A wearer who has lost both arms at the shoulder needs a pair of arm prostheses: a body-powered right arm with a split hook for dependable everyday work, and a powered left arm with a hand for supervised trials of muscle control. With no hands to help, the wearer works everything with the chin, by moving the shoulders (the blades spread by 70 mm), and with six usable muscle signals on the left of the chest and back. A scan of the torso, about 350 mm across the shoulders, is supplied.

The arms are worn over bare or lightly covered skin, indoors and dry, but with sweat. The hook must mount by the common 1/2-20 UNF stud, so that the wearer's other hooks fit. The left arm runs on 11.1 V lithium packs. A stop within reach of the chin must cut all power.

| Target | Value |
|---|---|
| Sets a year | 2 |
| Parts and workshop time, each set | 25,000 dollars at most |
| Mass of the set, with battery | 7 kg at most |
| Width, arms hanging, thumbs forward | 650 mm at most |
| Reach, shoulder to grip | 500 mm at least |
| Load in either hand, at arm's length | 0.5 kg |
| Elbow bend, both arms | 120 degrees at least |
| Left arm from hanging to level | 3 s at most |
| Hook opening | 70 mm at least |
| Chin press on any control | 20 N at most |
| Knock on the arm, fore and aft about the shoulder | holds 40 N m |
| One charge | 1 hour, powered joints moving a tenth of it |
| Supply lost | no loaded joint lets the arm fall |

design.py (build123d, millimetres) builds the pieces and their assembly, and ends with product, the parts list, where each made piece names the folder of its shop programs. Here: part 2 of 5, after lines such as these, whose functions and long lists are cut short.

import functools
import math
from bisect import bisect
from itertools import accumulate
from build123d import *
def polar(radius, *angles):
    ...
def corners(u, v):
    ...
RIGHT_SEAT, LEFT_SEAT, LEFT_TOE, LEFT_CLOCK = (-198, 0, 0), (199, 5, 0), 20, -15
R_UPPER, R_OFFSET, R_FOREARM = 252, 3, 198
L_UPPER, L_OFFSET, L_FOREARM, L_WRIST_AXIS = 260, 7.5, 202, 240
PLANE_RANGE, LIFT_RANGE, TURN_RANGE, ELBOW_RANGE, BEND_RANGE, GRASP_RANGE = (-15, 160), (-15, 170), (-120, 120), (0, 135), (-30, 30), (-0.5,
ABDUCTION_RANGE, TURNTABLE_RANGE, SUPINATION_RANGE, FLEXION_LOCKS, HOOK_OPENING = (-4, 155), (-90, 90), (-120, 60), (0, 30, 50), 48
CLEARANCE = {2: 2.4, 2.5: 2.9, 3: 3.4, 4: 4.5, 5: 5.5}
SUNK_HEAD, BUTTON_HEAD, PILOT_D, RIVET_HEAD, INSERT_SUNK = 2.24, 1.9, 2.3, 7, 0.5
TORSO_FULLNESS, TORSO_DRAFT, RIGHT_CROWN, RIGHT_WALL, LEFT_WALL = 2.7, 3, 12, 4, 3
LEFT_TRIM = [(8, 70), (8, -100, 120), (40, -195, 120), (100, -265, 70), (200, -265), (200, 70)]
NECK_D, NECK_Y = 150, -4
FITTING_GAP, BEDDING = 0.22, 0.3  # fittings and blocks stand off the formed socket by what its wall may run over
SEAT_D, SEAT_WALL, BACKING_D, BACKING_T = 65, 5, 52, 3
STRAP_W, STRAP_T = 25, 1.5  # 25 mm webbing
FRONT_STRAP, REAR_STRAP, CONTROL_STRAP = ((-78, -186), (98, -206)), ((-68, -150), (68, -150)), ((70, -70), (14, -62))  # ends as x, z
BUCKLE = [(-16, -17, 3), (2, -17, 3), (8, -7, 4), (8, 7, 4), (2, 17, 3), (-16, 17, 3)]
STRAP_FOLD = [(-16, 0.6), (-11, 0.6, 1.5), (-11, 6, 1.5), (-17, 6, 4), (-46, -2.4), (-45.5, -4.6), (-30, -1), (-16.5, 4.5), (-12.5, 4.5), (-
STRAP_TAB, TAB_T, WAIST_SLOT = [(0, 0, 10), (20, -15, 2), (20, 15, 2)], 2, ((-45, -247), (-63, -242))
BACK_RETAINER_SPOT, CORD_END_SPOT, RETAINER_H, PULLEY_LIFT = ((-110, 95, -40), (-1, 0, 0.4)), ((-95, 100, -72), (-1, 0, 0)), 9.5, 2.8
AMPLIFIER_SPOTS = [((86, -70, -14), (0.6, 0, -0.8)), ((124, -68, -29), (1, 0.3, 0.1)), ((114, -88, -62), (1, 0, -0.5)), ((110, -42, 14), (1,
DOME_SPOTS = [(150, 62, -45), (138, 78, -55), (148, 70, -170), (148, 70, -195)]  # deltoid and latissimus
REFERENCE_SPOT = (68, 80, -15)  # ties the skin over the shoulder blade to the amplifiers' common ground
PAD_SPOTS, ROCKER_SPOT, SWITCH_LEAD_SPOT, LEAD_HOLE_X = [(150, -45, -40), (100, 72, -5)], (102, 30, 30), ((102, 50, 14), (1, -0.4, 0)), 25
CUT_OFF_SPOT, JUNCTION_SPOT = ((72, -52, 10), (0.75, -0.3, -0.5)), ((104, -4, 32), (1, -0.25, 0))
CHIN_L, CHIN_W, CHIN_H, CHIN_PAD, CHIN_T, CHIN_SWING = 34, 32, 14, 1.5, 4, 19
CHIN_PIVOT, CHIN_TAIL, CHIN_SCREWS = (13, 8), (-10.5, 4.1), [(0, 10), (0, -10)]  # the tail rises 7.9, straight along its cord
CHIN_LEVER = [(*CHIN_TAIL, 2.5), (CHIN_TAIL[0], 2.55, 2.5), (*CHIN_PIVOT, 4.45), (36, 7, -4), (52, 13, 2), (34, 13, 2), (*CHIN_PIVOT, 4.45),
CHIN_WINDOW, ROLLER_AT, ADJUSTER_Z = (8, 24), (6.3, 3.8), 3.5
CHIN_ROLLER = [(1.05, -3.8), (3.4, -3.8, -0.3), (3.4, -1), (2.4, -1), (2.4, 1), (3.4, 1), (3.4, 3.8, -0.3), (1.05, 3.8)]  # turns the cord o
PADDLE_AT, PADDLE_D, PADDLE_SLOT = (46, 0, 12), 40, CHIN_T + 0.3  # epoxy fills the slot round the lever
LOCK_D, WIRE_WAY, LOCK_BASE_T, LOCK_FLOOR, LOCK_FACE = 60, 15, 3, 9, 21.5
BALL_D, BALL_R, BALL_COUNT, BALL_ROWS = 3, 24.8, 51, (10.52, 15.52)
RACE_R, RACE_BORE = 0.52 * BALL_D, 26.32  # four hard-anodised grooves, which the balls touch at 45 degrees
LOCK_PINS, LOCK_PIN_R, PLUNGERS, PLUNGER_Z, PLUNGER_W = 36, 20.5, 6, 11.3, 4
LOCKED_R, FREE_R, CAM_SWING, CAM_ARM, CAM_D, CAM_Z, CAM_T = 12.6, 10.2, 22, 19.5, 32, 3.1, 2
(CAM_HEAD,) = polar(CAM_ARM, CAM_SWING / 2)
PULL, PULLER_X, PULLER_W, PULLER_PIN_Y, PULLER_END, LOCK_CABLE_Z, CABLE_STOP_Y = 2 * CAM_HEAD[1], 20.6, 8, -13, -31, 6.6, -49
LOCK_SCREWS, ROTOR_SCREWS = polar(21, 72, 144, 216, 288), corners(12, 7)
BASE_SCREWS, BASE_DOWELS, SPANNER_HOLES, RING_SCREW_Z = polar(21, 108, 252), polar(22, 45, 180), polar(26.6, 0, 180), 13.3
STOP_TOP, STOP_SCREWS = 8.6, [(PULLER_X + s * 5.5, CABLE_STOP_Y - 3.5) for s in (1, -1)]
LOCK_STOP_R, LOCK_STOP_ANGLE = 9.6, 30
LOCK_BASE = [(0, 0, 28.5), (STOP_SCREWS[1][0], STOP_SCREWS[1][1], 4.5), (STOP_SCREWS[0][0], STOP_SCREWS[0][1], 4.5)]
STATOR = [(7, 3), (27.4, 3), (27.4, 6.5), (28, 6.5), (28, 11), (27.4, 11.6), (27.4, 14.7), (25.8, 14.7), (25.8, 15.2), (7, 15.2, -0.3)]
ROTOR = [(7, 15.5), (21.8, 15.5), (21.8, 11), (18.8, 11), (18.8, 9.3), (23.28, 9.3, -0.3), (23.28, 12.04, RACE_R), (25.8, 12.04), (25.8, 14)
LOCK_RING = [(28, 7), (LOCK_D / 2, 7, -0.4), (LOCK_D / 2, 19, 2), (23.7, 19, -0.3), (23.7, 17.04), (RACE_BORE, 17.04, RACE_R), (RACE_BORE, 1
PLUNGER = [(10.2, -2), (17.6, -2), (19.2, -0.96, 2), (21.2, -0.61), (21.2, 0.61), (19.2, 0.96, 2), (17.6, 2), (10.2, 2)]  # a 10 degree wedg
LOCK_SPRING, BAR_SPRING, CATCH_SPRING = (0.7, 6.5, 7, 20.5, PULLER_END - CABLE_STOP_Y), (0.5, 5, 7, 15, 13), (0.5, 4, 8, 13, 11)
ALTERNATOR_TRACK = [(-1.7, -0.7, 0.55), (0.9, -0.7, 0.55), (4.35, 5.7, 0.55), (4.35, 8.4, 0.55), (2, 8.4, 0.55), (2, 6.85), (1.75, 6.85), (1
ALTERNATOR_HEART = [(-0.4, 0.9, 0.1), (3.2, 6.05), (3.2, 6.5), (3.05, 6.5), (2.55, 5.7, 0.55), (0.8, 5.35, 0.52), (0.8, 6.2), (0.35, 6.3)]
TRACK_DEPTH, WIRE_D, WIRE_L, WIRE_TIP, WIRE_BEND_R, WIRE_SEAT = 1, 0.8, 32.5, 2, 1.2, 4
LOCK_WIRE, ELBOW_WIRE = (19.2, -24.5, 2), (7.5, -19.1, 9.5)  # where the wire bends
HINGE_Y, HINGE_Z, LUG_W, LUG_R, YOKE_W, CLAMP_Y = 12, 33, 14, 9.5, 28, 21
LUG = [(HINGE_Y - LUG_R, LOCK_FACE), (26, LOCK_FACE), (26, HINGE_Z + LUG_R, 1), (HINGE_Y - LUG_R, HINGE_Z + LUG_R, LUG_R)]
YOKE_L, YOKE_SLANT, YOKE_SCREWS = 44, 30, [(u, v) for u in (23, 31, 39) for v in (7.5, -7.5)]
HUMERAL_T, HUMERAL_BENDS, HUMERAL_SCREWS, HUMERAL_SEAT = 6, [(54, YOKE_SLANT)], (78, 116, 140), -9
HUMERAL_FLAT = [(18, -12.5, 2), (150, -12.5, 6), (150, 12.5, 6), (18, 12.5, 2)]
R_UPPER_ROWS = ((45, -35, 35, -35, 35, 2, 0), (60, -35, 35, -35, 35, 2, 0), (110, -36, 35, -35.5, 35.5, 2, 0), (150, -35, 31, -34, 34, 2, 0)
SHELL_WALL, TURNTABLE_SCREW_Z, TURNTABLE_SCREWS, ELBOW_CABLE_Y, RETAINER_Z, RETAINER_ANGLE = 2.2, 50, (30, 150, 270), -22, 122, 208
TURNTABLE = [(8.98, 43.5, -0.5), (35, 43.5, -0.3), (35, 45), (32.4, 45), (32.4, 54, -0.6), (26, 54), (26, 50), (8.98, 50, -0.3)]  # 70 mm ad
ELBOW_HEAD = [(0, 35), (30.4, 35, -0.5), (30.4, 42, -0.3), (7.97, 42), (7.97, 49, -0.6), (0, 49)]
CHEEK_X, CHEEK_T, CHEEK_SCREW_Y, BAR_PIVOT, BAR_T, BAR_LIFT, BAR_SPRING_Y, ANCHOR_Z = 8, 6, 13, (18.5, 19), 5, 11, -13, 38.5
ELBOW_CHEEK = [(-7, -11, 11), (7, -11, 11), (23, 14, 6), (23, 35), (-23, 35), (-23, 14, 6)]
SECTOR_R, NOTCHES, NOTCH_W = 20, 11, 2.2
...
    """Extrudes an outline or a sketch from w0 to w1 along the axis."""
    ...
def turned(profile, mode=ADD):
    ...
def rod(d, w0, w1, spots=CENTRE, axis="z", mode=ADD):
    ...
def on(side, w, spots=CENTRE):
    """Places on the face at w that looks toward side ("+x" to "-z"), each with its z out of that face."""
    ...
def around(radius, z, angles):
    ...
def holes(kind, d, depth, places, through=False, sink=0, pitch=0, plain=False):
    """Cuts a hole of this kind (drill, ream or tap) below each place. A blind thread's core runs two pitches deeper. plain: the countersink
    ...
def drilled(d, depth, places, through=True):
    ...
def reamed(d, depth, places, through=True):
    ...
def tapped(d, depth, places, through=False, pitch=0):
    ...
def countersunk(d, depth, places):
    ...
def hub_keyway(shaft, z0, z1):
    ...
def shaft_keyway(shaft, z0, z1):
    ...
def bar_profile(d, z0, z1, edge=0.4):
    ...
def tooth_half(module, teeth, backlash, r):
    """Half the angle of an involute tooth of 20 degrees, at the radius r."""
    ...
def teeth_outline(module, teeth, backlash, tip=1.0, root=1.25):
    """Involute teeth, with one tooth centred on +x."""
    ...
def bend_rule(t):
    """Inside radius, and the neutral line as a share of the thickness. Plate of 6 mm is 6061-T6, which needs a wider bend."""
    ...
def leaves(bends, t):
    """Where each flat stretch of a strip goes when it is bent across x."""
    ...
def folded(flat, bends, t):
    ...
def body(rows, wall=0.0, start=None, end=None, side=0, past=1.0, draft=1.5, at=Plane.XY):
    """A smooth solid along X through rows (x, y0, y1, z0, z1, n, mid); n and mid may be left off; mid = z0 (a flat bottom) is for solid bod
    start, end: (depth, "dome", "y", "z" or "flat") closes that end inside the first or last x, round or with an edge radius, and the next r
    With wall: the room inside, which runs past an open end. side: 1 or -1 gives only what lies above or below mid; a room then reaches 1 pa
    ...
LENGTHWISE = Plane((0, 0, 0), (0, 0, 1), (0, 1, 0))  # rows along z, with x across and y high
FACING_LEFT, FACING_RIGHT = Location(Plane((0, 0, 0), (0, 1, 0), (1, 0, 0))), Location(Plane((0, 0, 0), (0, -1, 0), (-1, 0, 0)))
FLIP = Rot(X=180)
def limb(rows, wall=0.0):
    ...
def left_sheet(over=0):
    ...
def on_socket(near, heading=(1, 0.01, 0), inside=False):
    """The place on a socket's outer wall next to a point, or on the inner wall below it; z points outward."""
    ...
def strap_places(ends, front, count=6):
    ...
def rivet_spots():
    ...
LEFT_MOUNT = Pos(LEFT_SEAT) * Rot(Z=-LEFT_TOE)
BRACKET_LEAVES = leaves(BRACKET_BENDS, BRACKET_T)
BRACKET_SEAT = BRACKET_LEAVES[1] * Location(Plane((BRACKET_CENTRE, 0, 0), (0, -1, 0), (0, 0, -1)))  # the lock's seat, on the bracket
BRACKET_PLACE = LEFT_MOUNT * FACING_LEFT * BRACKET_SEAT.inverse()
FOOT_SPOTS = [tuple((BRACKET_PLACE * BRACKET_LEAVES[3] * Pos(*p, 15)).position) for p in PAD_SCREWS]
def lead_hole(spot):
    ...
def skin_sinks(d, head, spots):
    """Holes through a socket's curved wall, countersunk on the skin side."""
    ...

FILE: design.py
def make_left_socket():
    with BuildPart() as socket:
        add(left_sheet())
        slab(LEFT_TRIM, -200, 200, "y", KEEP)
        rod(NECK_D, -60, 80, [(0, NECK_Y)], mode=CUT)
        skin_sinks(3.6, SUNK_HEAD * 3, [*AMPLIFIER_SPOTS, CUT_OFF_SPOT, JUNCTION_SPOT, *((p,) for p in (*BLOCK_SPOTS, *FOOT_SPOTS))])
        skin_sinks(4.1, RIVET_HEAD, rivet_spots()[1])
        drilled(3.6, LEFT_WALL + 2, [on_socket(p) * Pos(Z=1) for p in (*DOME_SPOTS, REFERENCE_SPOT, *PAD_SPOTS, ROCKER_SPOT)])
        drilled(5, LEFT_WALL + 2, [lead_hole(spot) * Pos(Z=1) for spot in (*AMPLIFIER_SPOTS, SWITCH_LEAD_SPOT)])
    return socket.part


def band_through(places, width=STRAP_W):
    loft([place * (Plane.YZ * outline(rect(-width / 2, width / 2, 0, STRAP_T))) for place in places])


def webbing(ends, lift=0, eye=4.1):
    first, *middle, last = (on_socket(*spot) * Pos(Z=lift * k / 5) for k, spot in enumerate(strap_places(ends, False)))
    with BuildPart() as strap:
        band_through([first * Pos(X=-8), first, *(p * Pos(Z=0.3) for p in middle), last, last * Pos(X=8)])
        drilled(4.1, 4, [first * Pos(Z=3)])
        drilled(eye, 4, [last * Pos(Z=3)])
    return strap.part


def pulley_place():
    return on_socket(*strap_places(CONTROL_STRAP, False)[-1]) * Pos(Z=PULLEY_LIFT)


def make_front_strap():
    """It goes up through the buckle and back onto itself with hook and loop, so the sockets can be put on and drawn tight."""
    first, *middle, last = (on_socket(*spot) for spot in strap_places(FRONT_STRAP, True))
    with BuildPart() as strap:
        band_through([first * Pos(X=-8), first, *(p * Pos(Z=0.3) for p in middle), last * Pos(-14, 0, 0.3)])
        extrude(last * (Plane.XZ * outline(STRAP_FOLD)), STRAP_W / 2 - 0.2, both=True)
        drilled(4.1, 4, [first * Pos(Z=3)])
    return strap.part


def make_rear_strap():  # elastic, so the shoulder blades can spread
    return webbing(REAR_STRAP)


def make_control_strap():
    return webbing(CONTROL_STRAP, PULLEY_LIFT, 3.2)


def make_strap_tab():
    with BuildPart() as tab:
        slab(rim(STRAP_TAB), 0, TAB_T)
        rod(4.1, 0, TAB_T, mode=CUT)
    return tab.part


def make_buckle():
    with BuildPart() as buckle:
        slab(BUCKLE, 0, 1.5)
        slab(rect(-12.5, -6, -STRAP_W / 2 - 1, STRAP_W / 2 + 1, 2), 0, 1.5, mode=CUT)
        rod(4.1, 0, 1.5, mode=CUT)
    return buckle.part


def make_backing_ring():
    with BuildPart() as ring:
        rod(BACKING_D, 0, BACKING_T)
        rod(30, 0, BACKING_T, mode=CUT)
        rod(CLEARANCE[4], 0, BACKING_T, LOCK_SCREWS, mode=CUT)
    return ring.part


def make_shoulder_bracket():
    with BuildPart() as bracket:
        folded(BRACKET_FLAT, BRACKET_BENDS, BRACKET_T)
        drilled(WIRE_WAY, BRACKET_T, [BRACKET_SEAT])
        countersunk(4, BRACKET_T, [BRACKET_SEAT * Rot(Z=LEFT_CLOCK) * p for p in on("-z", -BRACKET_T, LOCK_SCREWS)])
        drilled(CLEARANCE[3], BRACKET_T, on("-z", 0, FLANGE_SCREWS) + [BRACKET_LEAVES[3] * p for p in on("-z", 0, FOOT_SCREWS)])
    return bracket.part


def make_shoulder_block():
    top = (BRACKET_SEAT.inverse() * Pos(Z=BRACKET_T)).position.Y
    with BuildPart() as block:
        side = outline([(-22, -90), (top, -90), (top, -BRACKET_T, bend_rule(BRACKET_T)[0] + 1), (-22, -BRACKET_T, 2)])
        extrude(LEFT_MOUNT * FACING_LEFT * (Plane.YZ * side), 19, both=True)
        slab(rect(0, 136, -100, 100), -50, 50, mode=CUT)
        add(left_sheet(BEDDING), mode=CUT)
        extrude(LEFT_MOUNT * FACING_LEFT * (Plane.XZ * outline(rect(-25, 7, -20, 5, 6))), 6, both=True, mode=CUT)  # wire way
        drilled(PILOT_D, 11, [BRACKET_PLACE * p for p in on("-z", BRACKET_T, FLANGE_SCREWS)], False)
        drilled(4, 9.5, [on_socket(p) * Pos(Z=-1) * FLIP for p in BLOCK_SPOTS], False)
    return block.solids().sort_by(Axis.X)[-1]


def make_strut_pad():
    foot = BRACKET_PLACE * BRACKET_LEAVES[3]
    with BuildPart() as pad:
        extrude(foot * Pos(Z=BRACKET_T) * outline(rect(176, 208, -STRUT_HALF, STRUT_HALF, 8)), 24)
        add(left_sheet(BEDDING), mode=CUT)
        drilled(PILOT_D, 24, [foot * p for p in on("-z", BRACKET_T, FOOT_SCREWS)])
        drilled(4, 7.5, [on_socket(p) * Pos(Z=-1) * FLIP for p in FOOT_SPOTS], False)
    return pad.solids().sort_by(Axis.X)[-1]


def make_chin_case():
    gap, x, (length, width) = CHIN_T / 2 + 0.25, CHIN_TAIL[0], CHIN_WINDOW
    with BuildPart() as case:
        slab(rect(-CHIN_L / 2, CHIN_L / 2, -CHIN_W / 2, CHIN_W / 2, 2), 0, CHIN_H)
        slab(rect(x - length / 2, x + length / 2, -width / 2, width / 2, 1.6), 0, CHIN_H, mode=CUT)
        slab(rect(x, CHIN_L, -gap, gap), 0, CHIN_H - 1.5, mode=CUT)
        slab(rect(7, CHIN_L, -gap, gap, 2.2), 0, CHIN_H, mode=CUT)
        reamed(3, CHIN_W, on("+y", CHIN_W / 2, [CHIN_PIVOT]))
        reamed(2, 16.3, on("-x", -CHIN_L / 2, [ROLLER_AT]), False)
        tapped(4, (CHIN_W - width) / 2, on("+y", CHIN_W / 2, [(x, ADJUSTER_Z)]), True)
        tapped(3, 8, on("-z", 0, CHIN_SCREWS))
    return case.part


def make_chin_roller():
    return lathe_part(CHIN_ROLLER)


def make_chin_lever():
    with BuildPart() as lever:
        slab(rim(CHIN_LEVER), -CHIN_T / 2, CHIN_T / 2, "y")
        drilled(3.1, CHIN_T, on("+y", CHIN_T / 2, [CHIN_PIVOT]))
        holes("drill", 1.5, CHIN_T, on("+y", CHIN_T / 2, [CHIN_TAIL]), True, sink=3.2)  # the cord is knotted behind this eye
    return lever.part


def make_chin_paddle():
    with BuildPart() as paddle:
        turned([(0, 0), (10, 0, 8), (PADDLE_D / 2, 3, 2), (PADDLE_D / 2, 8, 2.5), (8, 10, 40), (0, 10)])
        slab(rect(-PADDLE_D, 8.2, -PADDLE_SLOT / 2, PADDLE_SLOT / 2), -1, 3.05, mode=CUT)
    return paddle.part


def make_cable_retainer():
    with BuildPart() as retainer:
        slab(rect(-7, 7, -5, 5, 3), 0, 14)
        tapped(5, 14, on("+x", 7, [(0, RETAINER_H)]), True)  # the coiled housing screws into it
        tapped(4, 7.6, on("-z", 0), True)
    return retainer.part


# ======== Locking shoulder


def alternator_track(spot):
    """The track round its heart; spot gives the place of each (u, v)."""
    track, heart = (outline([(*spot(u, v), *size) for u, v, *size in points]) for points in (ALTERNATOR_TRACK, ALTERNATOR_HEART))
    return track - heart


def make_alternator_wire():
    with BuildPart() as wire:
        with BuildLine(Plane.YZ):
            FilletPolyline((-WIRE_L, 0), (0, 0), (0, WIRE_TIP), radius=WIRE_BEND_R)
        with BuildSketch(across("y", -WIRE_L)):
            Circle(WIRE_D / 2)
        sweep()
    return wire.part


def make_lock_base():
    x, y, z = LOCK_WIRE
    with BuildPart() as base:
        slab(rim(LOCK_BASE), 0, LOCK_BASE_T)
        rod(WIRE_WAY, 0, LOCK_BASE_T, mode=CUT)
        rod(CLEARANCE[4], 0, LOCK_BASE_T, LOCK_SCREWS, mode=CUT)
        slab(rect(x - 2, x + 4.4, y - WIRE_L + WIRE_SEAT, y + WIRE_SEAT + 1.5, 1.55), z - WIRE_D / 2 - 0.1, LOCK_BASE_T, mode=CUT)
        drilled(WIRE_D + 0.05, WIRE_SEAT, on("-y", y - WIRE_L, [(x, z)]))
        tapped(2.5, LOCK_BASE_T, on("+z", LOCK_BASE_T, STOP_SCREWS), True)
        reamed(2, LOCK_BASE_T, on("+z", LOCK_BASE_T, [(PULLER_X, PULLER_PIN_Y), *BASE_DOWELS]))
        countersunk(3, LOCK_BASE_T, on("-z", 0, BASE_SCREWS))
    return base.part


def make_lock_stator():
    lane, roof = PULLER_W / 2 + 0.1, CAM_Z + CAM_T + 0.1
    with BuildPart() as stator:
        turned(STATOR)
        turned([(18.5, LOCK_FLOOR), (RACE_BORE, LOCK_FLOOR, RACE_R), (RACE_BORE, 18), (18.5, 18)], CUT)
        for k in range(PLUNGERS):
            turn = Rot(Z=360 * k / PLUNGERS)
            slab(turn * outline(rect(0, 19, -PLUNGER_W / 2 - 0.04, PLUNGER_W / 2 + 0.04)), PLUNGER_Z - 0.05, 16, mode=CUT)
            slab(turn * slot((FREE_R, 0), (LOCKED_R, 0), 2.3), LOCK_BASE_T, PLUNGER_Z, mode=CUT)
        rod(CAM_D + 0.2, LOCK_BASE_T, roof, mode=CUT)
        slab(rect(10, PULLER_X, -7, 6), LOCK_BASE_T, roof, mode=CUT)
        slab(rect(PULLER_X - lane, PULLER_X + lane, -40, 9.2, 1.6), LOCK_BASE_T, roof, mode=CUT)
        tapped(4, LOCK_FLOOR - LOCK_BASE_T, on("-z", LOCK_BASE_T, LOCK_SCREWS), True)
        tapped(3, LOCK_FLOOR - LOCK_BASE_T, on("-z", LOCK_BASE_T, BASE_SCREWS), True)
        reamed(2.03, 2.5, on("-z", LOCK_BASE_T, BASE_DOWELS), False)
        reamed(3, 10, on("+z", 15.2, polar(LOCK_STOP_R, LOCK_STOP_ANGLE)))
    return stator.part


def lock_pin_spots():
    return polar(LOCK_PIN_R, *(360 * (k + 0.5) / LOCK_PINS for k in range(LOCK_PINS)))


def make_lock_rotor():
    zero = LOCK_STOP_ANGLE + LEFT_CLOCK - 90
    with BuildPart() as rotor:
        turned(ROTOR)
        slab(arc_slot(LOCK_STOP_R, zero + PLANE_RANGE[0] + 0.5, zero + PLANE_RANGE[1] - 0.5, 3.2), 15, 17.5, mode=CUT)
        reamed(2, 12.2, on("+z", LOCK_FACE, lock_pin_spots()))
        tapped(4, 6, on("+z", LOCK_FACE, ROTOR_SCREWS), True)  # their screws end 1 short of the underside
    return rotor.part


def lathe_part(profile):
    with BuildPart() as piece:
        turned(profile)
    return piece.part


def make_lock_ring():
    """A pin spanner turns it down until the balls have no play, and a set screw locks it there."""
    with BuildPart() as ring:
        turned(LOCK_RING)
        drilled(2, 1.3, on("+z", 19, SPANNER_HOLES), False)
        tapped(3, 2, around(LOCK_D / 2, RING_SCREW_Z, [90]), True)
    return ring.part


def make_lock_plunger():
    with BuildPart() as plunger:
        slab(PLUNGER, 0, PLUNGER_W)
        reamed(2, PLUNGER_W, on("+z", PLUNGER_W, [(LOCKED_R, 0)]))
    return plunger.part


def make_cam_ring():
    with BuildPart() as cam:
        rod(CAM_D, 0, CAM_T)
        slab(Rot(Z=CAM_SWING / 2) * outline(rect(14, CAM_ARM, -1.2, 1.2)), 0, CAM_T)
        rod(4, 0, CAM_T, [CAM_HEAD])
        rod(WIRE_WAY, 0, CAM_T, mode=CUT)
        for k in range(PLUNGERS):
            slab(Rot(Z=360 * k / PLUNGERS) * slot((LOCKED_R, 0), polar(FREE_R, CAM_SWING)[0], 2.15), 0, CAM_T, mode=CUT)
    return cam.part


def make_lock_puller():
    x0, x1, y = PULLER_X - PULLER_W / 2, PULLER_X + PULLER_W / 2, CAM_HEAD[1]
    with BuildPart() as puller:
        slab([(x0, PULLER_END), (x1, PULLER_END), (x1, 9, 1.6), (x0, 9, 1.6), (x0, y + 2.05), (22, y + 2.05, 1.6), (22, y - 2.05, 1.6), (x0, y - 2.05)], CAM_Z, CAM_Z + CAM_T)
        slab(rect(x0, x1, PULLER_END, PULLER_END + 5), CAM_Z, 10)
        slab(slot((PULLER_X, PULLER_PIN_Y + 0.08), (PULLER_X, PULLER_PIN_Y + PULL - 0.08), 2.2), CAM_Z, 10, mode=CUT)
        slab(alternator_track(lambda u, v: (LOCK_WIRE[0] + u, LOCK_WIRE[1] + v)), CAM_Z, CAM_Z + TRACK_DEPTH, mode=CUT)
        drilled(2, 5, on("-y", PULLER_END, [(PULLER_X, LOCK_CABLE_Z)]))
    return puller.part


def make_cable_stop():
    with BuildPart() as stop:
        slab(rect(PULLER_X - 9, PULLER_X + 9, CABLE_STOP_Y - 7, CABLE_STOP_Y, 2), LOCK_BASE_T, STOP_TOP)
        drilled(CLEARANCE[2.5], STOP_TOP - LOCK_BASE_T, on("+z", STOP_TOP, STOP_SCREWS))
        drilled(2, 7, on("+y", CABLE_STOP_Y, [(PULLER_X, LOCK_CABLE_Z)]))
    return stop.part


def coil(wire, outer, turns, free, fitted):
    return lathe_part(rect(outer / 2 - wire, outer / 2, 0, fitted))


def make_lock_spring():
    return coil(*LOCK_SPRING)


def make_ball_row():
    with BuildPart() as row:
        with PolarLocations(BALL_R, BALL_COUNT):
            Sphere(BALL_D / 2)
    return row.part


# ======== Right shoulder and upper arm

HUMERAL_LEAVES = leaves(HUMERAL_BENDS, HUMERAL_T)
YOKE_PLACE = Rot(Y=90 + YOKE_SLANT)  # the yoke's x runs down and outward, its z toward the chest
PLATE_ON_ARM = Pos(R_OFFSET, 0, R_UPPER) * YOKE_PLACE * HUMERAL_LEAVES[1]
(ARM_RETAINER,) = around(36.5, RETAINER_Z, [RETAINER_ANGLE])
FRICTION_BUSH, ABDUCTION_AXLE = rect(3.985, 5, -LUG_W / 2, LUG_W / 2), bar_profile(8, -YOKE_W / 2, YOKE_W / 2)  # the slit bush is tight on its axle


def make_abduction_lug():
    with BuildPart() as lug:
        rod(40, LOCK_FACE, LOCK_FACE + 3)
        drilled(8, 3, on("+z", LOCK_FACE + 3, [(0, -2)]))
        slab(LUG, -LUG_W / 2, LUG_W / 2, "x")
        slab(rect(HINGE_Y, 27, HINGE_Z - 1.1, HINGE_Z + 1.1), -LUG_W, LUG_W, "x", CUT)
        reamed(10, LUG_W, on("+x", LUG_W / 2, [(HINGE_Y, HINGE_Z)]))
        countersunk(4, 3, on("+z", LOCK_FACE + 3, ROTOR_SCREWS))
        drilled(CLEARANCE[5], LUG_R - 1.1, on("+z", HINGE_Z + LUG_R, [(0, CLAMP_Y)]))
        tapped(5, 10.4, on("+z", HINGE_Z - 1.1, [(0, CLAMP_Y)]), True)
    return lug.part


def make_friction_bush():
    with BuildPart() as bush:
        turned(FRICTION_BUSH)
        slab(rect(0, 6, -0.6, 0.6), -LUG_W, LUG_W, mode=CUT)
    return bush.part


def make_abduction_axle():
    with BuildPart() as axle:
        turned(ABDUCTION_AXLE)
        reamed(3, 8, on("+x", 4, [(0, 10.5), (0, -10.5)]))
    return axle.part


def make_yoke():
    with BuildPart() as yoke:
        slab([(-7, -7, 7), (YOKE_L, -7, 1), (YOKE_L, 0), (17, 0), (17, 4), (9, 4, 3), (4, 7, 5), (-7, 7, 7)], -YOKE_W / 2, YOKE_W / 2, "y")
        slab(rect(-12, 18.3, -LUG_W / 2 - 0.1, LUG_W / 2 + 0.1, 2.1), -8, 8, mode=CUT)
        reamed(8, YOKE_W, on("+y", YOKE_W / 2))
        reamed(3, 14, on("-z", -7, [(0, 10.5), (0, -10.5)]))
        tapped(4, 7, on("-z", -7, YOKE_SCREWS), True)
    return yoke.part


def make_humeral_plate():
    with BuildPart() as plate:
        folded(HUMERAL_FLAT, HUMERAL_BENDS, HUMERAL_T)
        drilled(CLEARANCE[4], HUMERAL_T, on("-z", 0, YOKE_SCREWS))
        tapped(4, HUMERAL_T, [HUMERAL_LEAVES[1] * p for p in on("-z", 0, [(u, 0) for u in HUMERAL_SCREWS])], True)
    return plate.part


def make_right_upper_arm():
    seat = PLATE_ON_ARM.position.X
    screws = [PLATE_ON_ARM * p for p in on("-z", HUMERAL_SEAT, [(u, 0) for u in HUMERAL_SCREWS])]
    with BuildPart() as room:
        add(limb(R_UPPER_ROWS, SHELL_WALL))
        slab(rect(-40, seat, -7, 7), 108, 210, mode=CUT)
    with BuildPart() as shell:
        add(limb(R_UPPER_ROWS))
        add(room.part, mode=CUT)
        turned([(32.5, 45), (36, 45, 0.8), (36, 47, 0.8), (34, 48), (34, 55), (32.5, 55)])
        rod(25, 20, 40, [(0, 72)], "y", CUT)  # the wrench reaches the friction nut here
        drilled(CLEARANCE[4], 10, screws)
        drilled(9, 5, [p * Pos(Z=5) for p in screws])
        add(ARM_RETAINER * lathe_part(rect(2.5, 7, -6, 0)))
        drilled(5, 6, [ARM_RETAINER])
        drilled(CLEARANCE[3], 4, around(36, TURNTABLE_SCREW_Z, TURNTABLE_SCREWS))
        drilled(6.2, 3, around(37.6, TURNTABLE_SCREW_Z, TURNTABLE_SCREWS))
    return shell.part


# ======== Right elbow


def make_turntable():
    with BuildPart() as table:
        turned(TURNTABLE)
        slab(arc_slot(-ELBOW_CABLE_Y, 270.3 + TURNTABLE_RANGE[0], 269.7 + TURNTABLE_RANGE[1], 6.7), 43, 51, mode=CUT)
        tapped(3, 6.6, around(32.4, TURNTABLE_SCREW_Z, TURNTABLE_SCREWS[:2]))
        tapped(3, 7.2, around(32.4, TURNTABLE_SCREW_Z, TURNTABLE_SCREWS[2:]), True)
    return table.part


def make_cork_ring():
    return lathe_part(rect(25.2, 30.4, 0, 1.5))


def make_elbow_head():
    with BuildPart() as head:
        turned(ELBOW_HEAD)
        tapped(8, 14, on("+z", 49), True)
        countersunk(4, 7, on("+z", 42, corners(CHEEK_X + CHEEK_T / 2, CHEEK_SCREW_Y)))
        reamed(5.5, 7, on("+z", 42, [(0, ELBOW_CABLE_Y)]))
        drilled(5.5, 3, on("-z", 35, [(0, BAR_SPRING_Y)]), False)
        drilled(1.5, 7 - WIRE_SEAT, on("-z", 35, [ELBOW_WIRE[:2]]), False)  # the wire bends freely in here; it is glued from above
        drilled(WIRE_D + 0.05, WIRE_SEAT, on("+z", 42, [ELBOW_WIRE[:2]]))
        tapped(3, 8, around(30.4, ANCHOR_Z, (0, 180)))
    return head.part


def make_cable_post():
    with BuildPart() as post:
        turned(CABLE_POST)
        drilled(3.6, 6, on("+z", 57), False)
        drilled(2, 16, on("-z", 35.2))
    return post.part


def make_elbow_cheek():
    with BuildPart() as cheek:
        slab(ELBOW_CHEEK, -CHEEK_T / 2, CHEEK_T / 2, "x")
        reamed(12, CHEEK_T, on("+x", CHEEK_T / 2))
        reamed(4, CHEEK_T, on("+x", CHEEK_T / 2, [BAR_PIVOT]))
        tapped(4, 8.5, on("+z", 35, [(0, CHEEK_SCREW_Y), (0, -CHEEK_SCREW_Y)]))
    return cheek.part


def make_lock_sector():
    with BuildPart() as sector:
        turned(SECTOR)
        for k in range(NOTCHES):
            slab(Rot(Z=90 + k * ELBOW_RANGE[1] / (NOTCHES - 1)) * slot((17.8, 0), (22, 0), NOTCH_W), -3, 3, mode=CUT)
        hub_keyway(10, -8, 8)
    return sector.part


def make_lock_bar():
    pivot, tip, (back, face) = Vector(BAR_PIVOT), ELBOW_WIRE[1:], BAR_TAB_X
    arm = Vector(tip) - pivot

    def about_pivot(u, v):
        return tuple(pivot + (arm - arm.normalized() * u).rotate(Axis.Z, math.degrees(v / arm.length)))[:2]

    with BuildPart() as bar:
        slab(LOCK_BAR, -BAR_T / 2, BAR_T / 2, "x")
        slab(rect(BAR_TAB[0][0], BAR_TAB[-1][0], LOCK_BAR[0][1], BAR_TAB[0][1]), BAR_T / 2, back, "x")
        slab(BAR_TAB, back, face, "x")
        slab(alternator_track(about_pivot), face - TRACK_DEPTH, face, "x", CUT)
        slab(slot(tip, (tip[0], tip[1] + 4), 1.2), face - TRACK_DEPTH, face, "x", CUT)  # the wire's way in
        reamed(4.15, BAR_T, on("-x", -BAR_T / 2, [BAR_PIVOT]))
        drilled(2, BAR_T, on("-x", -BAR_T / 2, [(ELBOW_CABLE_Y, 23.5)]))
    return bar.part


def make_bar_spring():
    return coil(*BAR_SPRING)


def make_elbow_axle():
    with BuildPart() as axle:
        turned(ELBOW_AXLE)
        for u, v in corners(1, 1):
            slab(rect(u * AXLE_FLATS / 2, u * 6, v * SADDLE_X, v * 33), -6, 6, "x", CUT)
        shaft_keyway(10, -34, 5.6)
        tapped(4, 7.5, on("+z", AXLE_END) + on("-z", -AXLE_END))
    return axle.part


def make_right_elbow_cap():
    with BuildPart() as cap:
        turned(ELBOW_CAP)
        rod(16.6, -35, 35, axis="x", mode=CUT)
        rod(CLEARANCE[3], -35, 35, [(0, ANCHOR_Z)], "x", CUT)
    return cap.part


def make_saddle_strap():
    with BuildPart() as strap:
        slab(rim([(0, 0, 9), (SADDLE_SCREWS[-1], 0, 6)]), 0, SADDLE_T)
        with BuildSketch():
            Circle(5.05)
            Rectangle(AXLE_FLATS + 0.1, 12, mode=KEEP)
        extrude(amount=SADDLE_T, mode=CUT)
        tapped(3, SADDLE_T, on("+z", SADDLE_T, [(u, 0) for u in SADDLE_SCREWS]), True)
    return strap.part


def crook(d, start, notch):
    """Cuts the room that the upper arm needs in the forearm at full flexion: round from start on, and square through the side walls before it."""
    add(Solid.make_cylinder(d / 2, 150, Plane(Rot(X=ELBOW_RANGE[1] - 180) * Pos(Z=start) * Rot(Z=90))), mode=CUT)
    slab(notch, -50, 50, "x", CUT)


def make_right_forearm():
    seat, screws = SADDLE_X + SADDLE_T + 0.05, [(0, z) for z in SADDLE_SCREWS]
    with BuildPart() as shell:
        add(limb(R_FOREARM_ROWS))
        add(limb(R_FOREARM_ROWS, SHELL_WALL), mode=CUT)
        slab(R_FOREARM_TRIM, -50, 50, "x", KEEP)
        crook(*R_CROOK)
        slab(rect(-seat - 0.2, seat + 0.2, -9.3, 9.3), -25, 20, mode=CUT)  # lanes for the saddle straps
        for s in (1, -1):
            slab(slot(screws[0], screws[-1], 11), *sorted((s * seat, s * 35)), "x")
        rod(11, -TAB_SEAT, -34, screws[:1], "x")
        drilled(6.2, 2, on("+x", SADDLE_SEAT + 2, screws) + on("-x", -SADDLE_SEAT - 2, screws[1:]))
        turned(rect(21.7, 23.2, R_FOREARM - 9, R_FOREARM))
        slab([(-4, INDEX_R - 4, 3), (4, INDEX_R - 4, 3), (5, 23.6), (-5, 23.6)], HOUSING_SEAT_Z - 8, HOUSING_SEAT_Z + 3)
        drilled(3.7, 8, on("-z", HOUSING_SEAT_Z - 8, [(0, INDEX_R)]), False)
        drilled(2, 3, on("-z", HOUSING_SEAT_Z, [(0, INDEX_R)]))
        rod(15, -40, 40, axis="x", mode=CUT)
        rod(CLEARANCE[3], -40, 40, screws, "x", CUT)
        drilled(CLEARANCE[3], 4, around(25, R_FOREARM - 4.5, WRIST_SCREWS))
        drilled(6.2, 3, around(26.6, R_FOREARM - 4.5, WRIST_SCREWS))
    return shell.part


def make_lift_tab():
    with BuildPart() as tab:
        slab(slot((0, SADDLE_SCREWS[0]), SHEAVE_AT, 13), 0, 2)
        rod(3.2, 0, 2, [(0, SADDLE_SCREWS[0]), SHEAVE_AT], mode=CUT)
    return tab.part

# ======== Right wrist and hook


def make_wrist_body():
    with BuildPart() as wrist:
        turned(WRIST_BODY)
        tapped(8, 15, on("+z", 6, [(0, INDEX_R)]), True, pitch=1)
        slab(arc_slot(WRIST_STOP_R, 270.2 + SUPINATION_RANGE[0], 269.8 + SUPINATION_RANGE[1], 2.2), 3.5, 6, mode=CUT)
        drilled(1.5, 4, on("-z", -9, [(SPRING_LEG_R, 0)]), False)
        tapped(3, 7, around(21.6, -4.5, WRIST_SCREWS))
    return wrist.part


def make_wrist_dome():
    gap = SWIVEL_W / 2 + 0.1
    with BuildPart() as dome:
        turned(WRIST_DOME)
        slab(rect(-SWIVEL_R - 2.5, 30, -gap, gap, 3.1), SWIVEL_Z - SWIVEL_R - 0.5, 40, mode=CUT)
        slab(slot((0, 4), (0, 42), CATCH_T + 0.5), -24, -19, "x", CUT)
        slab(slot((0, CATCH_SPRING_Z - 0.5), (0, 42), CATCH_T + 0.5), -19, -12, "x", CUT)
        reamed(5, 46, on("+y", 23, [(0, SWIVEL_Z)]))
        reamed(3, 39, on("+y", 23, [(0, SWIVEL_Z - SWIVEL_STOP_R)]), False)
        reamed(3, 34.4, on("+y", 17.2, [CATCH_PIVOT]))
        reamed(3, 12, on("+y", 6, [(0, -34)]))
        drilled(4.1, 3, on("-z", 0, polar(INDEX_R, *range(90 - SUPINATION_RANGE[1], 91 - SUPINATION_RANGE[0], INDEX_STEP))), False)
        reamed(2, 5, on("-z", 0, [(0, -WRIST_STOP_R)]), False)
        tapped(3, 6, around(23, RETURN_Z, [RETURN_ANGLE]))
    return dome.part


def make_wrist_drum():
    with BuildPart() as drum:
        turned(WRIST_DRUM)
        reamed(3, 16, on("+y", 8, [(0, -34)]))
        drilled(1.5, 2.5, on("+z", DRUM_FLANGE_Z, [(-COIL_R, 0)]))
    return drum.part


def catch_place(angle, radius):
    return Rot(Y=90 - CATCH_ANGLE - angle) * Pos(Z=radius)


def make_wrist_swivel():
    half = SWIVEL_W / 2
    with BuildPart() as swivel:
        rod(2 * SWIVEL_R, -half, half, axis="y")
        slab([(-half, 0), (half, 0), (half + 2.1, 5.6), (half, 9.5, 6), (half, SWIVEL_L, -1), (-half, SWIVEL_L, -1), (-half, 9.5, 6), (-half - 2.1, 5.6)], -half, half, "y")
        slab(arc_slot(SWIVEL_STOP_R, 270.7, 269.3 + FLEXION_LOCKS[-1], 3.2), -half, half, "y", CUT)
        drilled(5.1, SWIVEL_W, on("+y", half))
        drilled(2.3, 2.5, [catch_place(a, SWIVEL_R) for a in FLEXION_LOCKS], False)
        tapped(STUD_D, 12, on("+z", SWIVEL_L), pitch=STUD_PITCH)
        tapped(3, 3, on("+x", half, [(0, SWIVEL_L + STUD_SCREW_Z)]), True)
    return swivel.part


def make_wrist_catch():
    with BuildPart() as catch:
        slab(WRIST_CATCH, -CATCH_T / 2, CATCH_T / 2, "y")
        drilled(3.1, CATCH_T, on("+y", CATCH_T / 2, [CATCH_PIVOT]))
        reamed(2, 5.6, [Pos(Z=SWIVEL_Z) * catch_place(0, 18.2)])
        tapped(2, 5, on("-x", -31, [(0, 9)]))
    return catch.part


def make_catch_spring():
    return coil(*CATCH_SPRING)


def hook_finger_place(side):
    return Pos(0, side * HOOK_ROOT[0], HOOK_ROOT[1]) * Rot(X=side * HOOK_SLANT)


def make_fixed_jaw():
    half = HOOK_T / 2
    with BuildPart() as jaw:
        rod(20, HOOK_BLANK[0][1], 4)
        slab(rect(-half, -0.05, -15, 5), 4, 12)
        slab(rect(-half, -0.05, -15, 0), 12, 26)
        slab(rect(-half, half, -15, 0), 26, 44)
        turned(HOOK_BLANK, KEEP)
        slab(slot((0, STUD_SCREW_Z - 7), (0, STUD_SCREW_Z), 3.1), STUD_SLOT_X, STUD_D, "x", CUT)
        tapped(4, half - 0.05, on("+x", -0.05, [HOOK_PIVOT]), True)
        tapped(3, half - 0.05, on("+x", -0.05, [RETURN_ON_JAW]), True)
        drilled(ROD_D + 0.1, 14.3, [hook_finger_place(-1) * Pos(Z=13.3)], False)
    return jaw.part


def make_moving_jaw():
    half = HOOK_T / 2
    with BuildPart() as jaw:
        slab(MOVING_JAW, -half, half, "x")
        slab([(-20, 0), (50, 0), (50, 40), (15, 40), (15, 26.5), (-20, 26.5)], -half, 0.05, "x", CUT)
        reamed(5, half - 0.05, on("-x", 0.05, [HOOK_PIVOT]))
        tapped(3, half - 0.05, on("-x", 0.05, [THUMB_POST]), True)
        drilled(ROD_D + 0.1, 14.3, [hook_finger_place(1) * Pos(Z=13.3)], False)
    return jaw.part


def hook_sweep(start, d, bore=0):
    with BuildPart() as swept:
        with BuildLine(Plane.XZ):
            FilletPolyline((0, start), (0, HOOK_SHANK + HOOK_BEND_R), (HOOK_BEND_R + HOOK_TIP, HOOK_SHANK + HOOK_BEND_R), radius=HOOK_BEND_R)
        with BuildSketch(Plane.XY.offset(start)):
            Circle(d / 2)
            if bore:
                Circle(bore / 2, mode=CUT)
        sweep()
    return swept.part


def make_hook_finger():
    return hook_sweep(0, ROD_D)


# ======== Worm drives


def worm(profile, module, z0, z1, flats, depth):
    """A right-handed single-start worm with its groove facing -x at z = 0, and a slot for its motor's flats."""
    lead, pitch_r, flank = math.pi * module, module * WORM_QUOTIENT / 2, math.tan(math.radians(20))
    groove = [(-pitch_r - h, s * (lead / 4 + h * flank)) for h, s in ((-1.25 * module, -1), (-1.25 * module, 1), (1.2 * module, 1), (1.2 * module, -1))]
    with BuildPart() as turn:
        sweep(Plane.XZ * outline(groove), Rot(Z=180) * Edge.make_helix(lead, lead, pitch_r), is_frenet=True)
    with BuildPart() as screw:
        turned(profile)
        for k in range(math.floor(z0 / lead - 0.5), math.ceil(z1 / lead + 0.5)):
            add(Pos(Z=k * lead) * turn.part, mode=CUT)
        slab(rect(-10, 10, -(flats + FLATS_PLAY) / 2, (flats + FLATS_PLAY) / 2), profile[0][1], profile[0][1] + depth, mode=CUT)
    return screw.part


def throated_gap(module, z):
    """A worm wheel's tooth gap on +x, at z from its middle. It follows the hob's round, so the worm touches along lines."""
    shift = HOB_R - math.sqrt(HOB_R ** 2 - (z / module) ** 2)
    low, high = (WHEEL_TEETH / 2 - 1.25 + shift) * module, (WHEEL_RIM + 0.1) * module
    thinning, twist = (BACKLASH - 2 * shift * math.tan(math.radians(20))) * module, math.degrees(2 * z / (WORM_QUOTIENT * WHEEL_TEETH * module))
    radii = [low + (high - low) * share for share in (0, 0.2, 0.6, 1)]
    up, down = ([Vector(polar(r, twist + s * (180 / WHEEL_TEETH - tooth_half(module, WHEEL_TEETH, thinning, r)))[0]) for r in radii] for s in (-1, 1))
    return Pos(Z=z) * closed([up[:1], up[1:], [Vector(polar(high, twist)[0])], down[:0:-1], down[:1]])


def worm_wheel(profile, module, trim):
    with BuildPart() as gap:
        loft([throated_gap(module, (WHEEL_FACE / 2 + 0.1) * module * k / 3) for k in range(-3, 4)])
    with BuildPart() as wheel:
        turned(profile)
        Torus(module * THROAT_CENTRE, module * HOB_R, mode=CUT)
        add([Rot(Z=360 * (k + 0.5) / WHEEL_TEETH) * gap.part for k in range(WHEEL_TEETH)], mode=CUT)
        slab(trim, -10, 10, mode=CUT)
    return wheel.part


def make_shoulder_worm():
    return worm(BIG_WORM, BIG_MODULE, *BIG_THREAD, 4, 7)


def make_hand_worm():
    return worm(SMALL_WORM, SMALL_MODULE, *SMALL_THREAD, 2, 4.4)


def make_shoulder_wheel():
    """Flank pressure by DIN 3996: 335 MPa with the loaded arm held out, 430 at the rated 16 N m."""
    with BuildPart() as wheel:
        add(worm_wheel(BIG_WHEEL, BIG_MODULE, BIG_TRIM))
        reamed(4, 2 * BIG_WHEEL[-1][1], on("+z", BIG_WHEEL[-1][1], polar(LIFT_PIN_R, -LIFT_PIN_ANGLE)))
    return wheel.part


def make_hand_wheel():
    """Flank pressure by DIN 3996: 325 MPa at the rated 1.4 N m."""
    with BuildPart() as wheel:
        add(worm_wheel(SMALL_WHEEL, SMALL_MODULE, SMALL_TRIM))
        reamed(2, 12.4, on("+y", 6.2))
    return wheel.part


def pinned_axle(profile, pin, pins):
    """An axle along z with cross holes (z, angle)."""
    d = round(2 * profile[1][0])
    with BuildPart() as axle:
        turned(profile)
        reamed(pin, d, [p for z, angle in pins for p in around(d / 2, z, [angle])])
    return axle.part


# ======== Left shoulder and upper arm

EAR_MID = EAR_X + EAR_T / 2
LIFT_AXLE, WRIST_AXLE, THUMB_AXLE, FINGER_AXLE = bar_profile(11.97, -20.2, 20.2, 0.5), bar_profile(5.97, -15, 15), bar_profile(5.97, -3, THUMB_Y + 5), bar_profile(5.97, -36.5, 36.5)
FINGER_YS = [FINGER_PITCH * k for k in (1.5, 0.5, -0.5, -1.5)]
WORM_X = BIG_CENTRES - L_OFFSET  # from the arm's axis


def make_wheel_carrier():
    turned_screws = [(v, u) for u, v in ROTOR_SCREWS]
    with BuildPart() as carrier:
        turned(CARRIER)
        slab(rect(-EAR_X - EAR_T, EAR_X + EAR_T, -40, 6.2, 2.6), CARRIER_FLOOR, CARRIER_TOP, mode=CUT)
        slab(rect(-EAR_X, EAR_X, -40, -26), LOCK_FACE, CARRIER_FLOOR, mode=CUT)  # clears the housing of the lowered arm
        countersunk(4, 11, on("+z", CARRIER_TOP, [p for p in turned_screws if p[1] > 0]))
        countersunk(4, 3, on("+z", CARRIER_FLOOR, [p for p in turned_screws if p[1] < 0]))
        countersunk(4, 3, on("-z", LOCK_FACE, [(s * EAR_MID, y) for s in (1, -1) for y in EAR_SCREWS]))
        tapped(3, 11, on("+z", CARRIER_TOP, CORD_ANCHORS), True)
    return carrier.part


def make_pivot_ear():
    with BuildPart() as ear:
        slab(EAR, -EAR_T / 2, EAR_T / 2, "x")
        reamed(12, EAR_T, on("+x", EAR_T / 2, [(LIFT_Y, LIFT_Z)]))
        reamed(4, EAR_T, on("+x", EAR_T / 2, [EAR_PIN]))
        tapped(4, 5.5, on("+z", EAR_TOP, [(0, LIFT_Y)]), True)
        tapped(4, 10.5, on("-z", CARRIER_FLOOR, [(0, y) for y in EAR_SCREWS]))
    return ear.part


def make_worm_housing():
    def on_hub(spots):
        return [(x + L_OFFSET, y) for x, y in spots]

    with BuildPart() as housing:
        slab(rim(HOUSING_SIDE), -HOUSING_W / 2, HOUSING_W / 2, "y")
        slab(rim(HOUSING_HUB), CAP_TOP, HUB_TOP)
        slab(rect(-HOUSING_GAP / 2, HOUSING_GAP / 2, HUB_TOP, WINDOW_TOP, 3.1), -25, 40, "x", CUT)
        slab(rect(-25, 18.5, -HOUSING_GAP / 2, HOUSING_GAP / 2, 3.1), 0, 20, mode=CUT)
        slab(slot(*on_hub([HUB_WAY, (HUB_WAY[0], -30)]), 6.5), CAP_TOP, CAP_TOP + 11, mode=CUT)  # the sensor cable is laid in before the cap goes on
        for z in HUB_SLOTS:
            slab(rect(L_OFFSET - 14, L_OFFSET + 14, z - 1.6, z + 1.6), 23, 26, "y", CUT)
        slab(rect(BIG_CENTRES, 40, -HUB_MOUTH / 2, HUB_MOUTH / 2), CAP_TOP, HUB_TOP, mode=CUT)  # leaves a land where the worm's bore breaks out
        drilled(21.5, WINDOW_TOP - CAP_TOP, on("-z", CAP_TOP, [(BIG_CENTRES, 0)]), False)
        reamed(8, 6, on("+z", WINDOW_TOP + 6, [(BIG_CENTRES, 0)]))
        reamed(14, HOUSING_W, on("+y", HOUSING_W / 2))
        tapped(4, 8, on("-z", CAP_TOP, on_hub(HUB_SCREWS)))
        reamed(3, 5, on("-z", CAP_TOP, on_hub(HUB_DOWELS)), False)
        tapped(3, 7, on("+z", HUB_TOP, on_hub(CORD_SCREWS)))
    return housing.part


def make_lift_axle():
    return lathe_part(LIFT_AXLE)


def make_worm_cover():
    """Thin sheet with a bridge pressed out between two slits, over the worm's thread."""
    axis = [(BIG_CENTRES, 0)]
    with BuildPart() as cover:
        rod(2 * (WORM_COVER_R + WORM_COVER_T), -WORM_COVER_HALF, WORM_COVER_HALF, axis)
        slab(rect(-20, 20, -20, 20), WORM_COVER_X, 45, "x", KEEP)
        slab(rect(-12.8, 12.8, -17.8, 13, 1.5), WORM_COVER_X, WORM_COVER_X + WORM_COVER_T, "x")
        rod(2 * WORM_COVER_R, -10.1, 10.1, axis, mode=CUT)
    return cover.part


def make_arm_cap():
    with BuildPart() as cap:
        turned(ARM_CAP)
        with BuildSketch(Plane.XY.offset(CAP_LOW)) as pocket:
            Circle(27)
            with Locations((WORM_X, 0)):
                Circle(15.8, mode=CUT)
            fillet(pocket.vertices().filter_by(lambda v: abs(v.Y) > 5), 3.5)
        extrude(amount=7.5, mode=CUT)
        reamed(27.99, 8, on("+z", CAP_TOP, [(WORM_X, 0)]), False)  # seat of bearing 6001
        rod(24.5, -44.6, -44, [(WORM_X, 0)], mode=CUT)
        reamed(11, 4.4, on("+z", -44.6, [(WORM_X, 0)]))
        countersunk(2.5, 4.4, on("+z", -44.6, [(WORM_X + x, y) for x, y in LIFT_MOTOR_SCREWS]))
        drilled(PLUG_WAY, 5.5, on("+z", CAP_TOP, [HUB_WAY]))
        drilled(CLEARANCE[4], 5.5, on("+z", CAP_TOP, HUB_SCREWS))
        reamed(3.05, 5.5, on("+z", CAP_TOP, HUB_DOWELS))
        tapped(3, 5.5, around(35.85, TUBE_SCREW_Z[0], TUBE_SCREWS))
    return cap.part


def make_arm_tube():
    with BuildPart() as tube:
        turned(rect(TUBE_D / 2 - TUBE_WALL, TUBE_D / 2, TUBE_LOW, TUBE_TOP))
        drilled(CLEARANCE[3], 2, [p for z in TUBE_SCREW_Z for p in around(TUBE_D / 2, z, TUBE_SCREWS)])
        drilled(PLUG_WAY, 3, [p for angle, z in TUBE_WAYS for p in around(TUBE_D / 2, z, [angle])])
    return tube.part


def make_tube_pad():
    with BuildPart() as pad:
        turned(TUBE_PAD)
        slab(rect(-10, 10, TUBE_PAD[0][1] + 0.6, TUBE_PAD[-1][1] - 0.6, 4), 0, 50, "x", KEEP)
    return pad.part


def make_rotator_sleeve():
    with BuildPart() as sleeve:
        turned(ROTATOR_SLEEVE)
        slab(arc_slot(TURN_STOP_R, TURN_RANGE[0] + 0.3, TURN_RANGE[1] - 0.3, 3.4), TUBE_LOW, TUBE_LOW + 3, mode=CUT)
        drilled(CLEARANCE[3], 2.2, around(35.85, TUBE_SCREW_Z[1], TUBE_SCREWS))
    return sleeve.part


def make_rotator_lid():
    with BuildPart() as lid:
        turned(ROTATOR_LID)
        countersunk(3, 4, on("+z", -151, TURN_MOTOR_SCREWS))
        tapped(3, 4, on("+z", -151, [(JUMPER_X + x, y) for x, y in JUMPER_HOLES]), True)
        tapped(3, 5.4, around(33.97, TUBE_SCREW_Z[1], TUBE_SCREWS))
    return lid.part


def make_rotator_band():
    with BuildPart() as band:
        turned(ROTATOR_BAND)
        tapped(3, 13, on("-z", ROTATOR_GEAR_Z, GEAR_SCREWS), True)
        reamed(3, 6.5, on("+z", -192.5, [(TURN_STOP_R, 0)]), False)
        drilled(CLEARANCE[3], 2.3, around(36, BAND_SCREW_Z, BAND_SCREWS))
    return band.part


def make_rotator_plate():
    with BuildPart() as plate:
        turned(ROTATOR_PLATE)
        drilled(CLEARANCE[4], 3, on("+z", -221, NECK_SCREWS))
        tapped(3, 5.2, around(33.97, BAND_SCREW_Z, BAND_SCREWS), True)
    return plate.part


# ======== Left elbow and forearm

FRAME_LEAVES = leaves(FRAME_BENDS, FRAME_T)
FRAME_PLACES = [Rot(Z=turn) * Location(Plane((FRAME_X, 0, 0), (0, 0, 1), (1, 0, 0))) for turn in (0, 180)]
WRIST_FLAT = (FRAME_PLACES[0] * FRAME_LEAVES[2]).position.X


def on_frame(leaf, height, spots):
    return [side * FRAME_LEAVES[leaf] * p for side in FRAME_PLACES for p in on("+z", height, spots)]


def make_elbow_housing():
    with BuildPart() as housing:
        turned(ELBOW_HOUSING)
        with BuildSketch(Plane.XY.offset(-8)):
            add(outline([(-28, 15), (28, 15), (25, 22, 12), (25, NECK_TOP), (-25, NECK_TOP), (-25, 22, 12)]))
            Circle(31, mode=CUT)
        extrude(amount=NECK_T)
        edge = FRAME_FLAT[-1][1] + 0.02
        for flexion in (ELBOW_RANGE[0], sum(ELBOW_RANGE) / 2, ELBOW_RANGE[1]):
            slab(Rot(Z=-flexion) * outline(rect(-edge, edge, -30, 0)), *STOP_LUG_Z, mode=CUT)
        tapped(3, 8, on("+z", 0, GEAR_SCREWS), True)
        tapped(4, 8.2, on("+y", NECK_TOP, [(v, u + ELBOW_MID) for u, v in NECK_SCREWS]))
    return housing.part


def make_output_hub():
    with BuildPart() as hub:
        turned(OUTPUT_HUB)
        tapped(3, 10.1, on("+z", -21.4, OUTPUT_SCREWS + PLATE_SCREWS), True)
    return hub.part


def make_clamp_washer():
    with BuildPart() as washer:
        turned(rect(5.5, 13.6, 0, 1.5))
        rod(CLEARANCE[3], 0, 1.5, OUTPUT_SCREWS, mode=CUT)
    return washer.part


def make_motor_housing():
    with BuildPart() as housing:
        turned(MOTOR_HOUSING)
        drilled(CLEARANCE[3], 3.5, on("-z", 6.5, GEAR_SCREWS))
        drilled(PLUG_WAY, 4.5, around(22, MOTOR_WAY_Z, [180]), False)
    return housing.part


def make_motor_shaft():
    with BuildPart() as shaft:
        turned(MOTOR_SHAFT)
        slab(rect(3.5, 5, -5, 5), 6.5, 11, mode=CUT)
        slab(rect(3.5, 5, -5, 5), 27, 31, mode=CUT)
    return shaft.part


def make_rotor_sleeve():
    return lathe_part(ROTOR_SLEEVE)


def make_left_elbow_cap():
    """Two like halves; their screws draw four posts onto the housing's neck."""
    with BuildPart() as room:
        add(body(L_CAP_ROWS, 1.6, start=(4, "dome"), draft=0, at=LENGTHWISE))
        for y, z in CAP_SCREWS:
            slab(slot((y, z), (1.3 * y, z), 8), -1, 10, "x", CUT)
        rod(6, NECK_T / 2, 40, CAP_POSTS, "x", CUT)
    with BuildPart() as cap:
        add(body(L_CAP_ROWS, start=(4, "dome"), draft=0, at=LENGTHWISE))
        add(room.part, mode=CUT)
        slab(rect(0.15, 50, -50, 50), -50, 50, mode=KEEP)
        rod(44.5, 0, 50, axis="x", mode=CUT)
        slab(slot((MOTOR_WAY_Z - ELBOW_MID, 0), (40, 0), 7), -50, -20, "y", CUT)  # open, so the cap goes on over the motor's leads
        rod(6, 5, 40, CAP_SCREWS[:1], "x", CUT)
        rod(CLEARANCE[3], 0, 5, CAP_SCREWS[:1], "x", CUT)
        rod(PILOT_D, 0, 10, CAP_SCREWS[1:], "x", CUT)
    return cap.part


def make_forearm_plate():
    with BuildPart() as plate:
        folded(FRAME_FLAT, FRAME_BENDS, FRAME_T)
        reamed(10, FRAME_T, on("+z", FRAME_T))
        countersunk(3, FRAME_T, on("+z", FRAME_T, PLATE_SCREWS))
        tapped(3, FRAME_T, on("+z", FRAME_T, [(COVER_SCREW_Z, 0)]), True)
        drilled(CLEARANCE[3], FRAME_T, [FRAME_LEAVES[1] * p for p in on("+z", FRAME_T, TRAY_SCREWS)])
        countersunk(3, FRAME_T, [FRAME_LEAVES[2] * p for p in on("+z", FRAME_T, FRAME_END_SCREWS)])
    return plate.part


def make_battery_tray():
    (x0, _, z0), (x1, _, z1) = (p.position for p in on_frame(1, -0.05, [(46.5, 0), (130, 0)])[:2])
    half, length = BATTERY_SIZE[0] / 2 + 0.2, BATTERY_SIZE[2] / 2 + 0.2
    posts = [(x, MAIN_AT[2] - y) for x, y in MAIN_HOLES]
    with BuildPart() as tray:
        slab([(x0, z0), (x1, z1), (-x1, z1), (-x0, z0)], TRAY_Y, TRAY_Y + 2, "y")
        with Locations(*on_frame(1, -3.05, TRAY_SCREWS)):
            Box(8, 14, 6)
        slab(rect(-MAIN_SIZE[0] / 2 - 0.3, MAIN_SIZE[0] / 2 + 0.3, -2, 10), z0, z1, mode=CUT)
        rod(6.5, TRAY_Y, MAIN_AT[1], posts, "y")
        for side in (1, -1):  # ribs back the board's free end while its plugs go on
            slab(rect(side * TRAY_RIB[0], side * TRAY_RIB[1], TRAY_Y, MAIN_AT[1]), MAIN_AT[2], MAIN_AT[2] - MAIN_PLUGS["wrist"][1])
        slab(rect(-half - 1.6, half + 1.6, BATTERY_Z - length - 1.6, BATTERY_Z + length + 1.6, 2), TRAY_Y - 12, TRAY_Y, "y")
        rod(8, -28, TRAY_Y, HATCH_SCREWS, "y")
        slab(rect(CHARGE_AT[0] - 6.5, TRAY_Y + 2, CHARGE_AT[1] - 6.5, CHARGE_AT[1] + 6.5, 2), CHARGE_X - 3, CHARGE_X, "x")
        rod(8.2, CHARGE_X - 3, CHARGE_X, [CHARGE_AT], "x", CUT)
        slab(rect(-half, half, BATTERY_Z - length, BATTERY_Z + length), -30, TRAY_Y, "y", CUT)
        drilled(PILOT_D, 7.5, on_frame(1, 0, TRAY_SCREWS))
        drilled(3.5, 8, on("+y", MAIN_AT[1], posts))
        drilled(4, 8, on("-y", -28, HATCH_SCREWS), False)
    return tray.part


def hatch_plug(grow):
    """The room inside the hatch's oval seam. Its sides lean toward the forearm's axis, so both rims keep their thickness."""
    oval = [((HATCH_SIZE[0] + grow) * u, 0, HATCH_Z + (HATCH_SIZE[1] + grow) * v) for u, v in polar(1, *range(90, 450, 10))]
    seam = [min((p for p, _ in limb(L_FOREARM_ROWS).find_intersection_points(Axis(spot, Y))), key=lambda p: p.Y) for spot in oval]
    rims = [Edge.make_spline([Vector(p.X * y / p.Y, y, p.Z) for p in seam], periodic=True, parameters=list(range(len(seam) + 1))) for y in (-20, -50)]
    return Solid.make_loft([Wire(edge) for edge in rims], ruled=True)


def make_forearm_cover():
    seat = FRAME_X + FRAME_T + 0.05
    with BuildPart() as cover:
        add(limb(L_FOREARM_ROWS))
        add(limb(L_FOREARM_ROWS, COVER_WALL), mode=CUT)
        slab(L_FOREARM_TRIM, -50, 50, "x", KEEP)
        crook(*L_CROOK)
        slab(rect(-33.6, 33.6, 0, 50), -30, 48, mode=CUT)
        slab(rect(STOP_LUG_Z[0] - ELBOW_MID - 0.4, 0, -STOP_LUG_R - 0.4, STOP_LUG_R + 0.4), -30, 18, mode=CUT)
        add(hatch_plug(0.3), mode=CUT)
        rod(11, CHARGE_X, 45, [CHARGE_AT], "x", CUT)
        rod(9, seat, 38.5, [(0, COVER_SCREW_Z)], "x")
        rod(9, -38.5, -seat, [(0, COVER_SCREW_Z)], "x")
        drilled(6.2, 2, around(COVER_SEAT + 2, COVER_SCREW_Z, (0, 180)))
        rod(CLEARANCE[3], -45, 45, [(0, COVER_SCREW_Z)], "x", CUT)
    return cover.part


def make_battery_hatch():
    with BuildPart() as room:
        add(limb(L_FOREARM_ROWS, COVER_WALL))
        rod(11, -60, -28, HATCH_SCREWS, "y", CUT)
        for z in (BATTERY_Z - 22, BATTERY_Z + 22):  # ribs that keep the battery in its tray
            slab(rect(-12, 12, z - 1, z + 1), -60, TRAY_Y - BATTERY_SIZE[1], "y", CUT)
    with BuildPart() as hatch:
        add(limb(L_FOREARM_ROWS))
        add(room.part, mode=CUT)
        add(hatch_plug(0), mode=KEEP)
        slab(slot((0, 70), (0, 90), 16), -60, -35, "y", CUT)  # finger hole
        rod(CLEARANCE[3], -60, -28, HATCH_SCREWS, "y", CUT)
        rod(6.4, -60, -31, HATCH_SCREWS, "y", CUT)
    return hatch.part


def board(size, spots, d):
    with BuildPart() as bare:
        slab(rect(-size[0] / 2, size[0] / 2, -size[1] / 2, size[1] / 2), 0, BOARD_T)
        rod(d, 0, BOARD_T, spots, mode=CUT)
    return bare.part


def make_main_board():
    return board(MAIN_SIZE, MAIN_HOLES, 2.7)


def make_wrist_board():
    return board(WRIST_BOARD_SIZE, WRIST_BOARD_HOLES, 2.7)


def make_jumper_board():
    return board(JUMPER_SIZE, JUMPER_HOLES, 3.2)


# ======== Left wrist and hand


def make_wrist_housing():
    with BuildPart() as housing:
        turned(WRIST_HOUSING)
        for s in (1, -1):
            slab(rect(s * WRIST_FLAT, s * 25, -20, 20), 160, 178, mode=CUT)
        slab(rect(-10, 10, -19.5, 19.5, 8), 160, WRIST_MOTOR_Z, mode=CUT)
        slab(rect(-1.35, 1.35, 0, 10), WRIST_MOTOR_Z, 180, mode=CUT)  # the slip ring's plug goes through the wide hole, and its leads along this slit
        rod(PLUG_WAY, WRIST_MOTOR_Z, 180, [(0, 11.5)], mode=CUT)
        reamed(6, 3, on("+z", 180, [(0, -WRIST_CENTRES)]))
        countersunk(2, 3, on("+z", 180, [(x, y - WRIST_CENTRES) for x, y in WRIST_MOTOR_SCREWS]))
        tapped(3, 6.2, on_frame(2, 0, FRAME_END_SCREWS))
    return housing.part


def make_wrist_spindle():
    with BuildPart() as spindle:
        turned(WRIST_SPINDLE)
        tapped(3, 6.5, around(12.5, COUPLING_SCREW_Z, (90, 270)), True)
    return spindle.part


def ring_gear_gap():
    return Rot(Z=-90) * teeth_outline(WRIST_MODULE, RING_TEETH, -2 * BACKLASH * WRIST_MODULE, 1.25, 0.7)


def make_wrist_ring_gear():
    with BuildPart() as gear:
        turned(WRIST_RING)
        slab(ring_gear_gap(), 182, 187, mode=CUT)
    return gear.part


def pinion_bore():
    with BuildSketch() as bore:
        Circle(PINION_BORE / 2)
        add(outline(rect(-2, 2, PINION_FLAT, 2)), mode=CUT)
    return bore.sketch
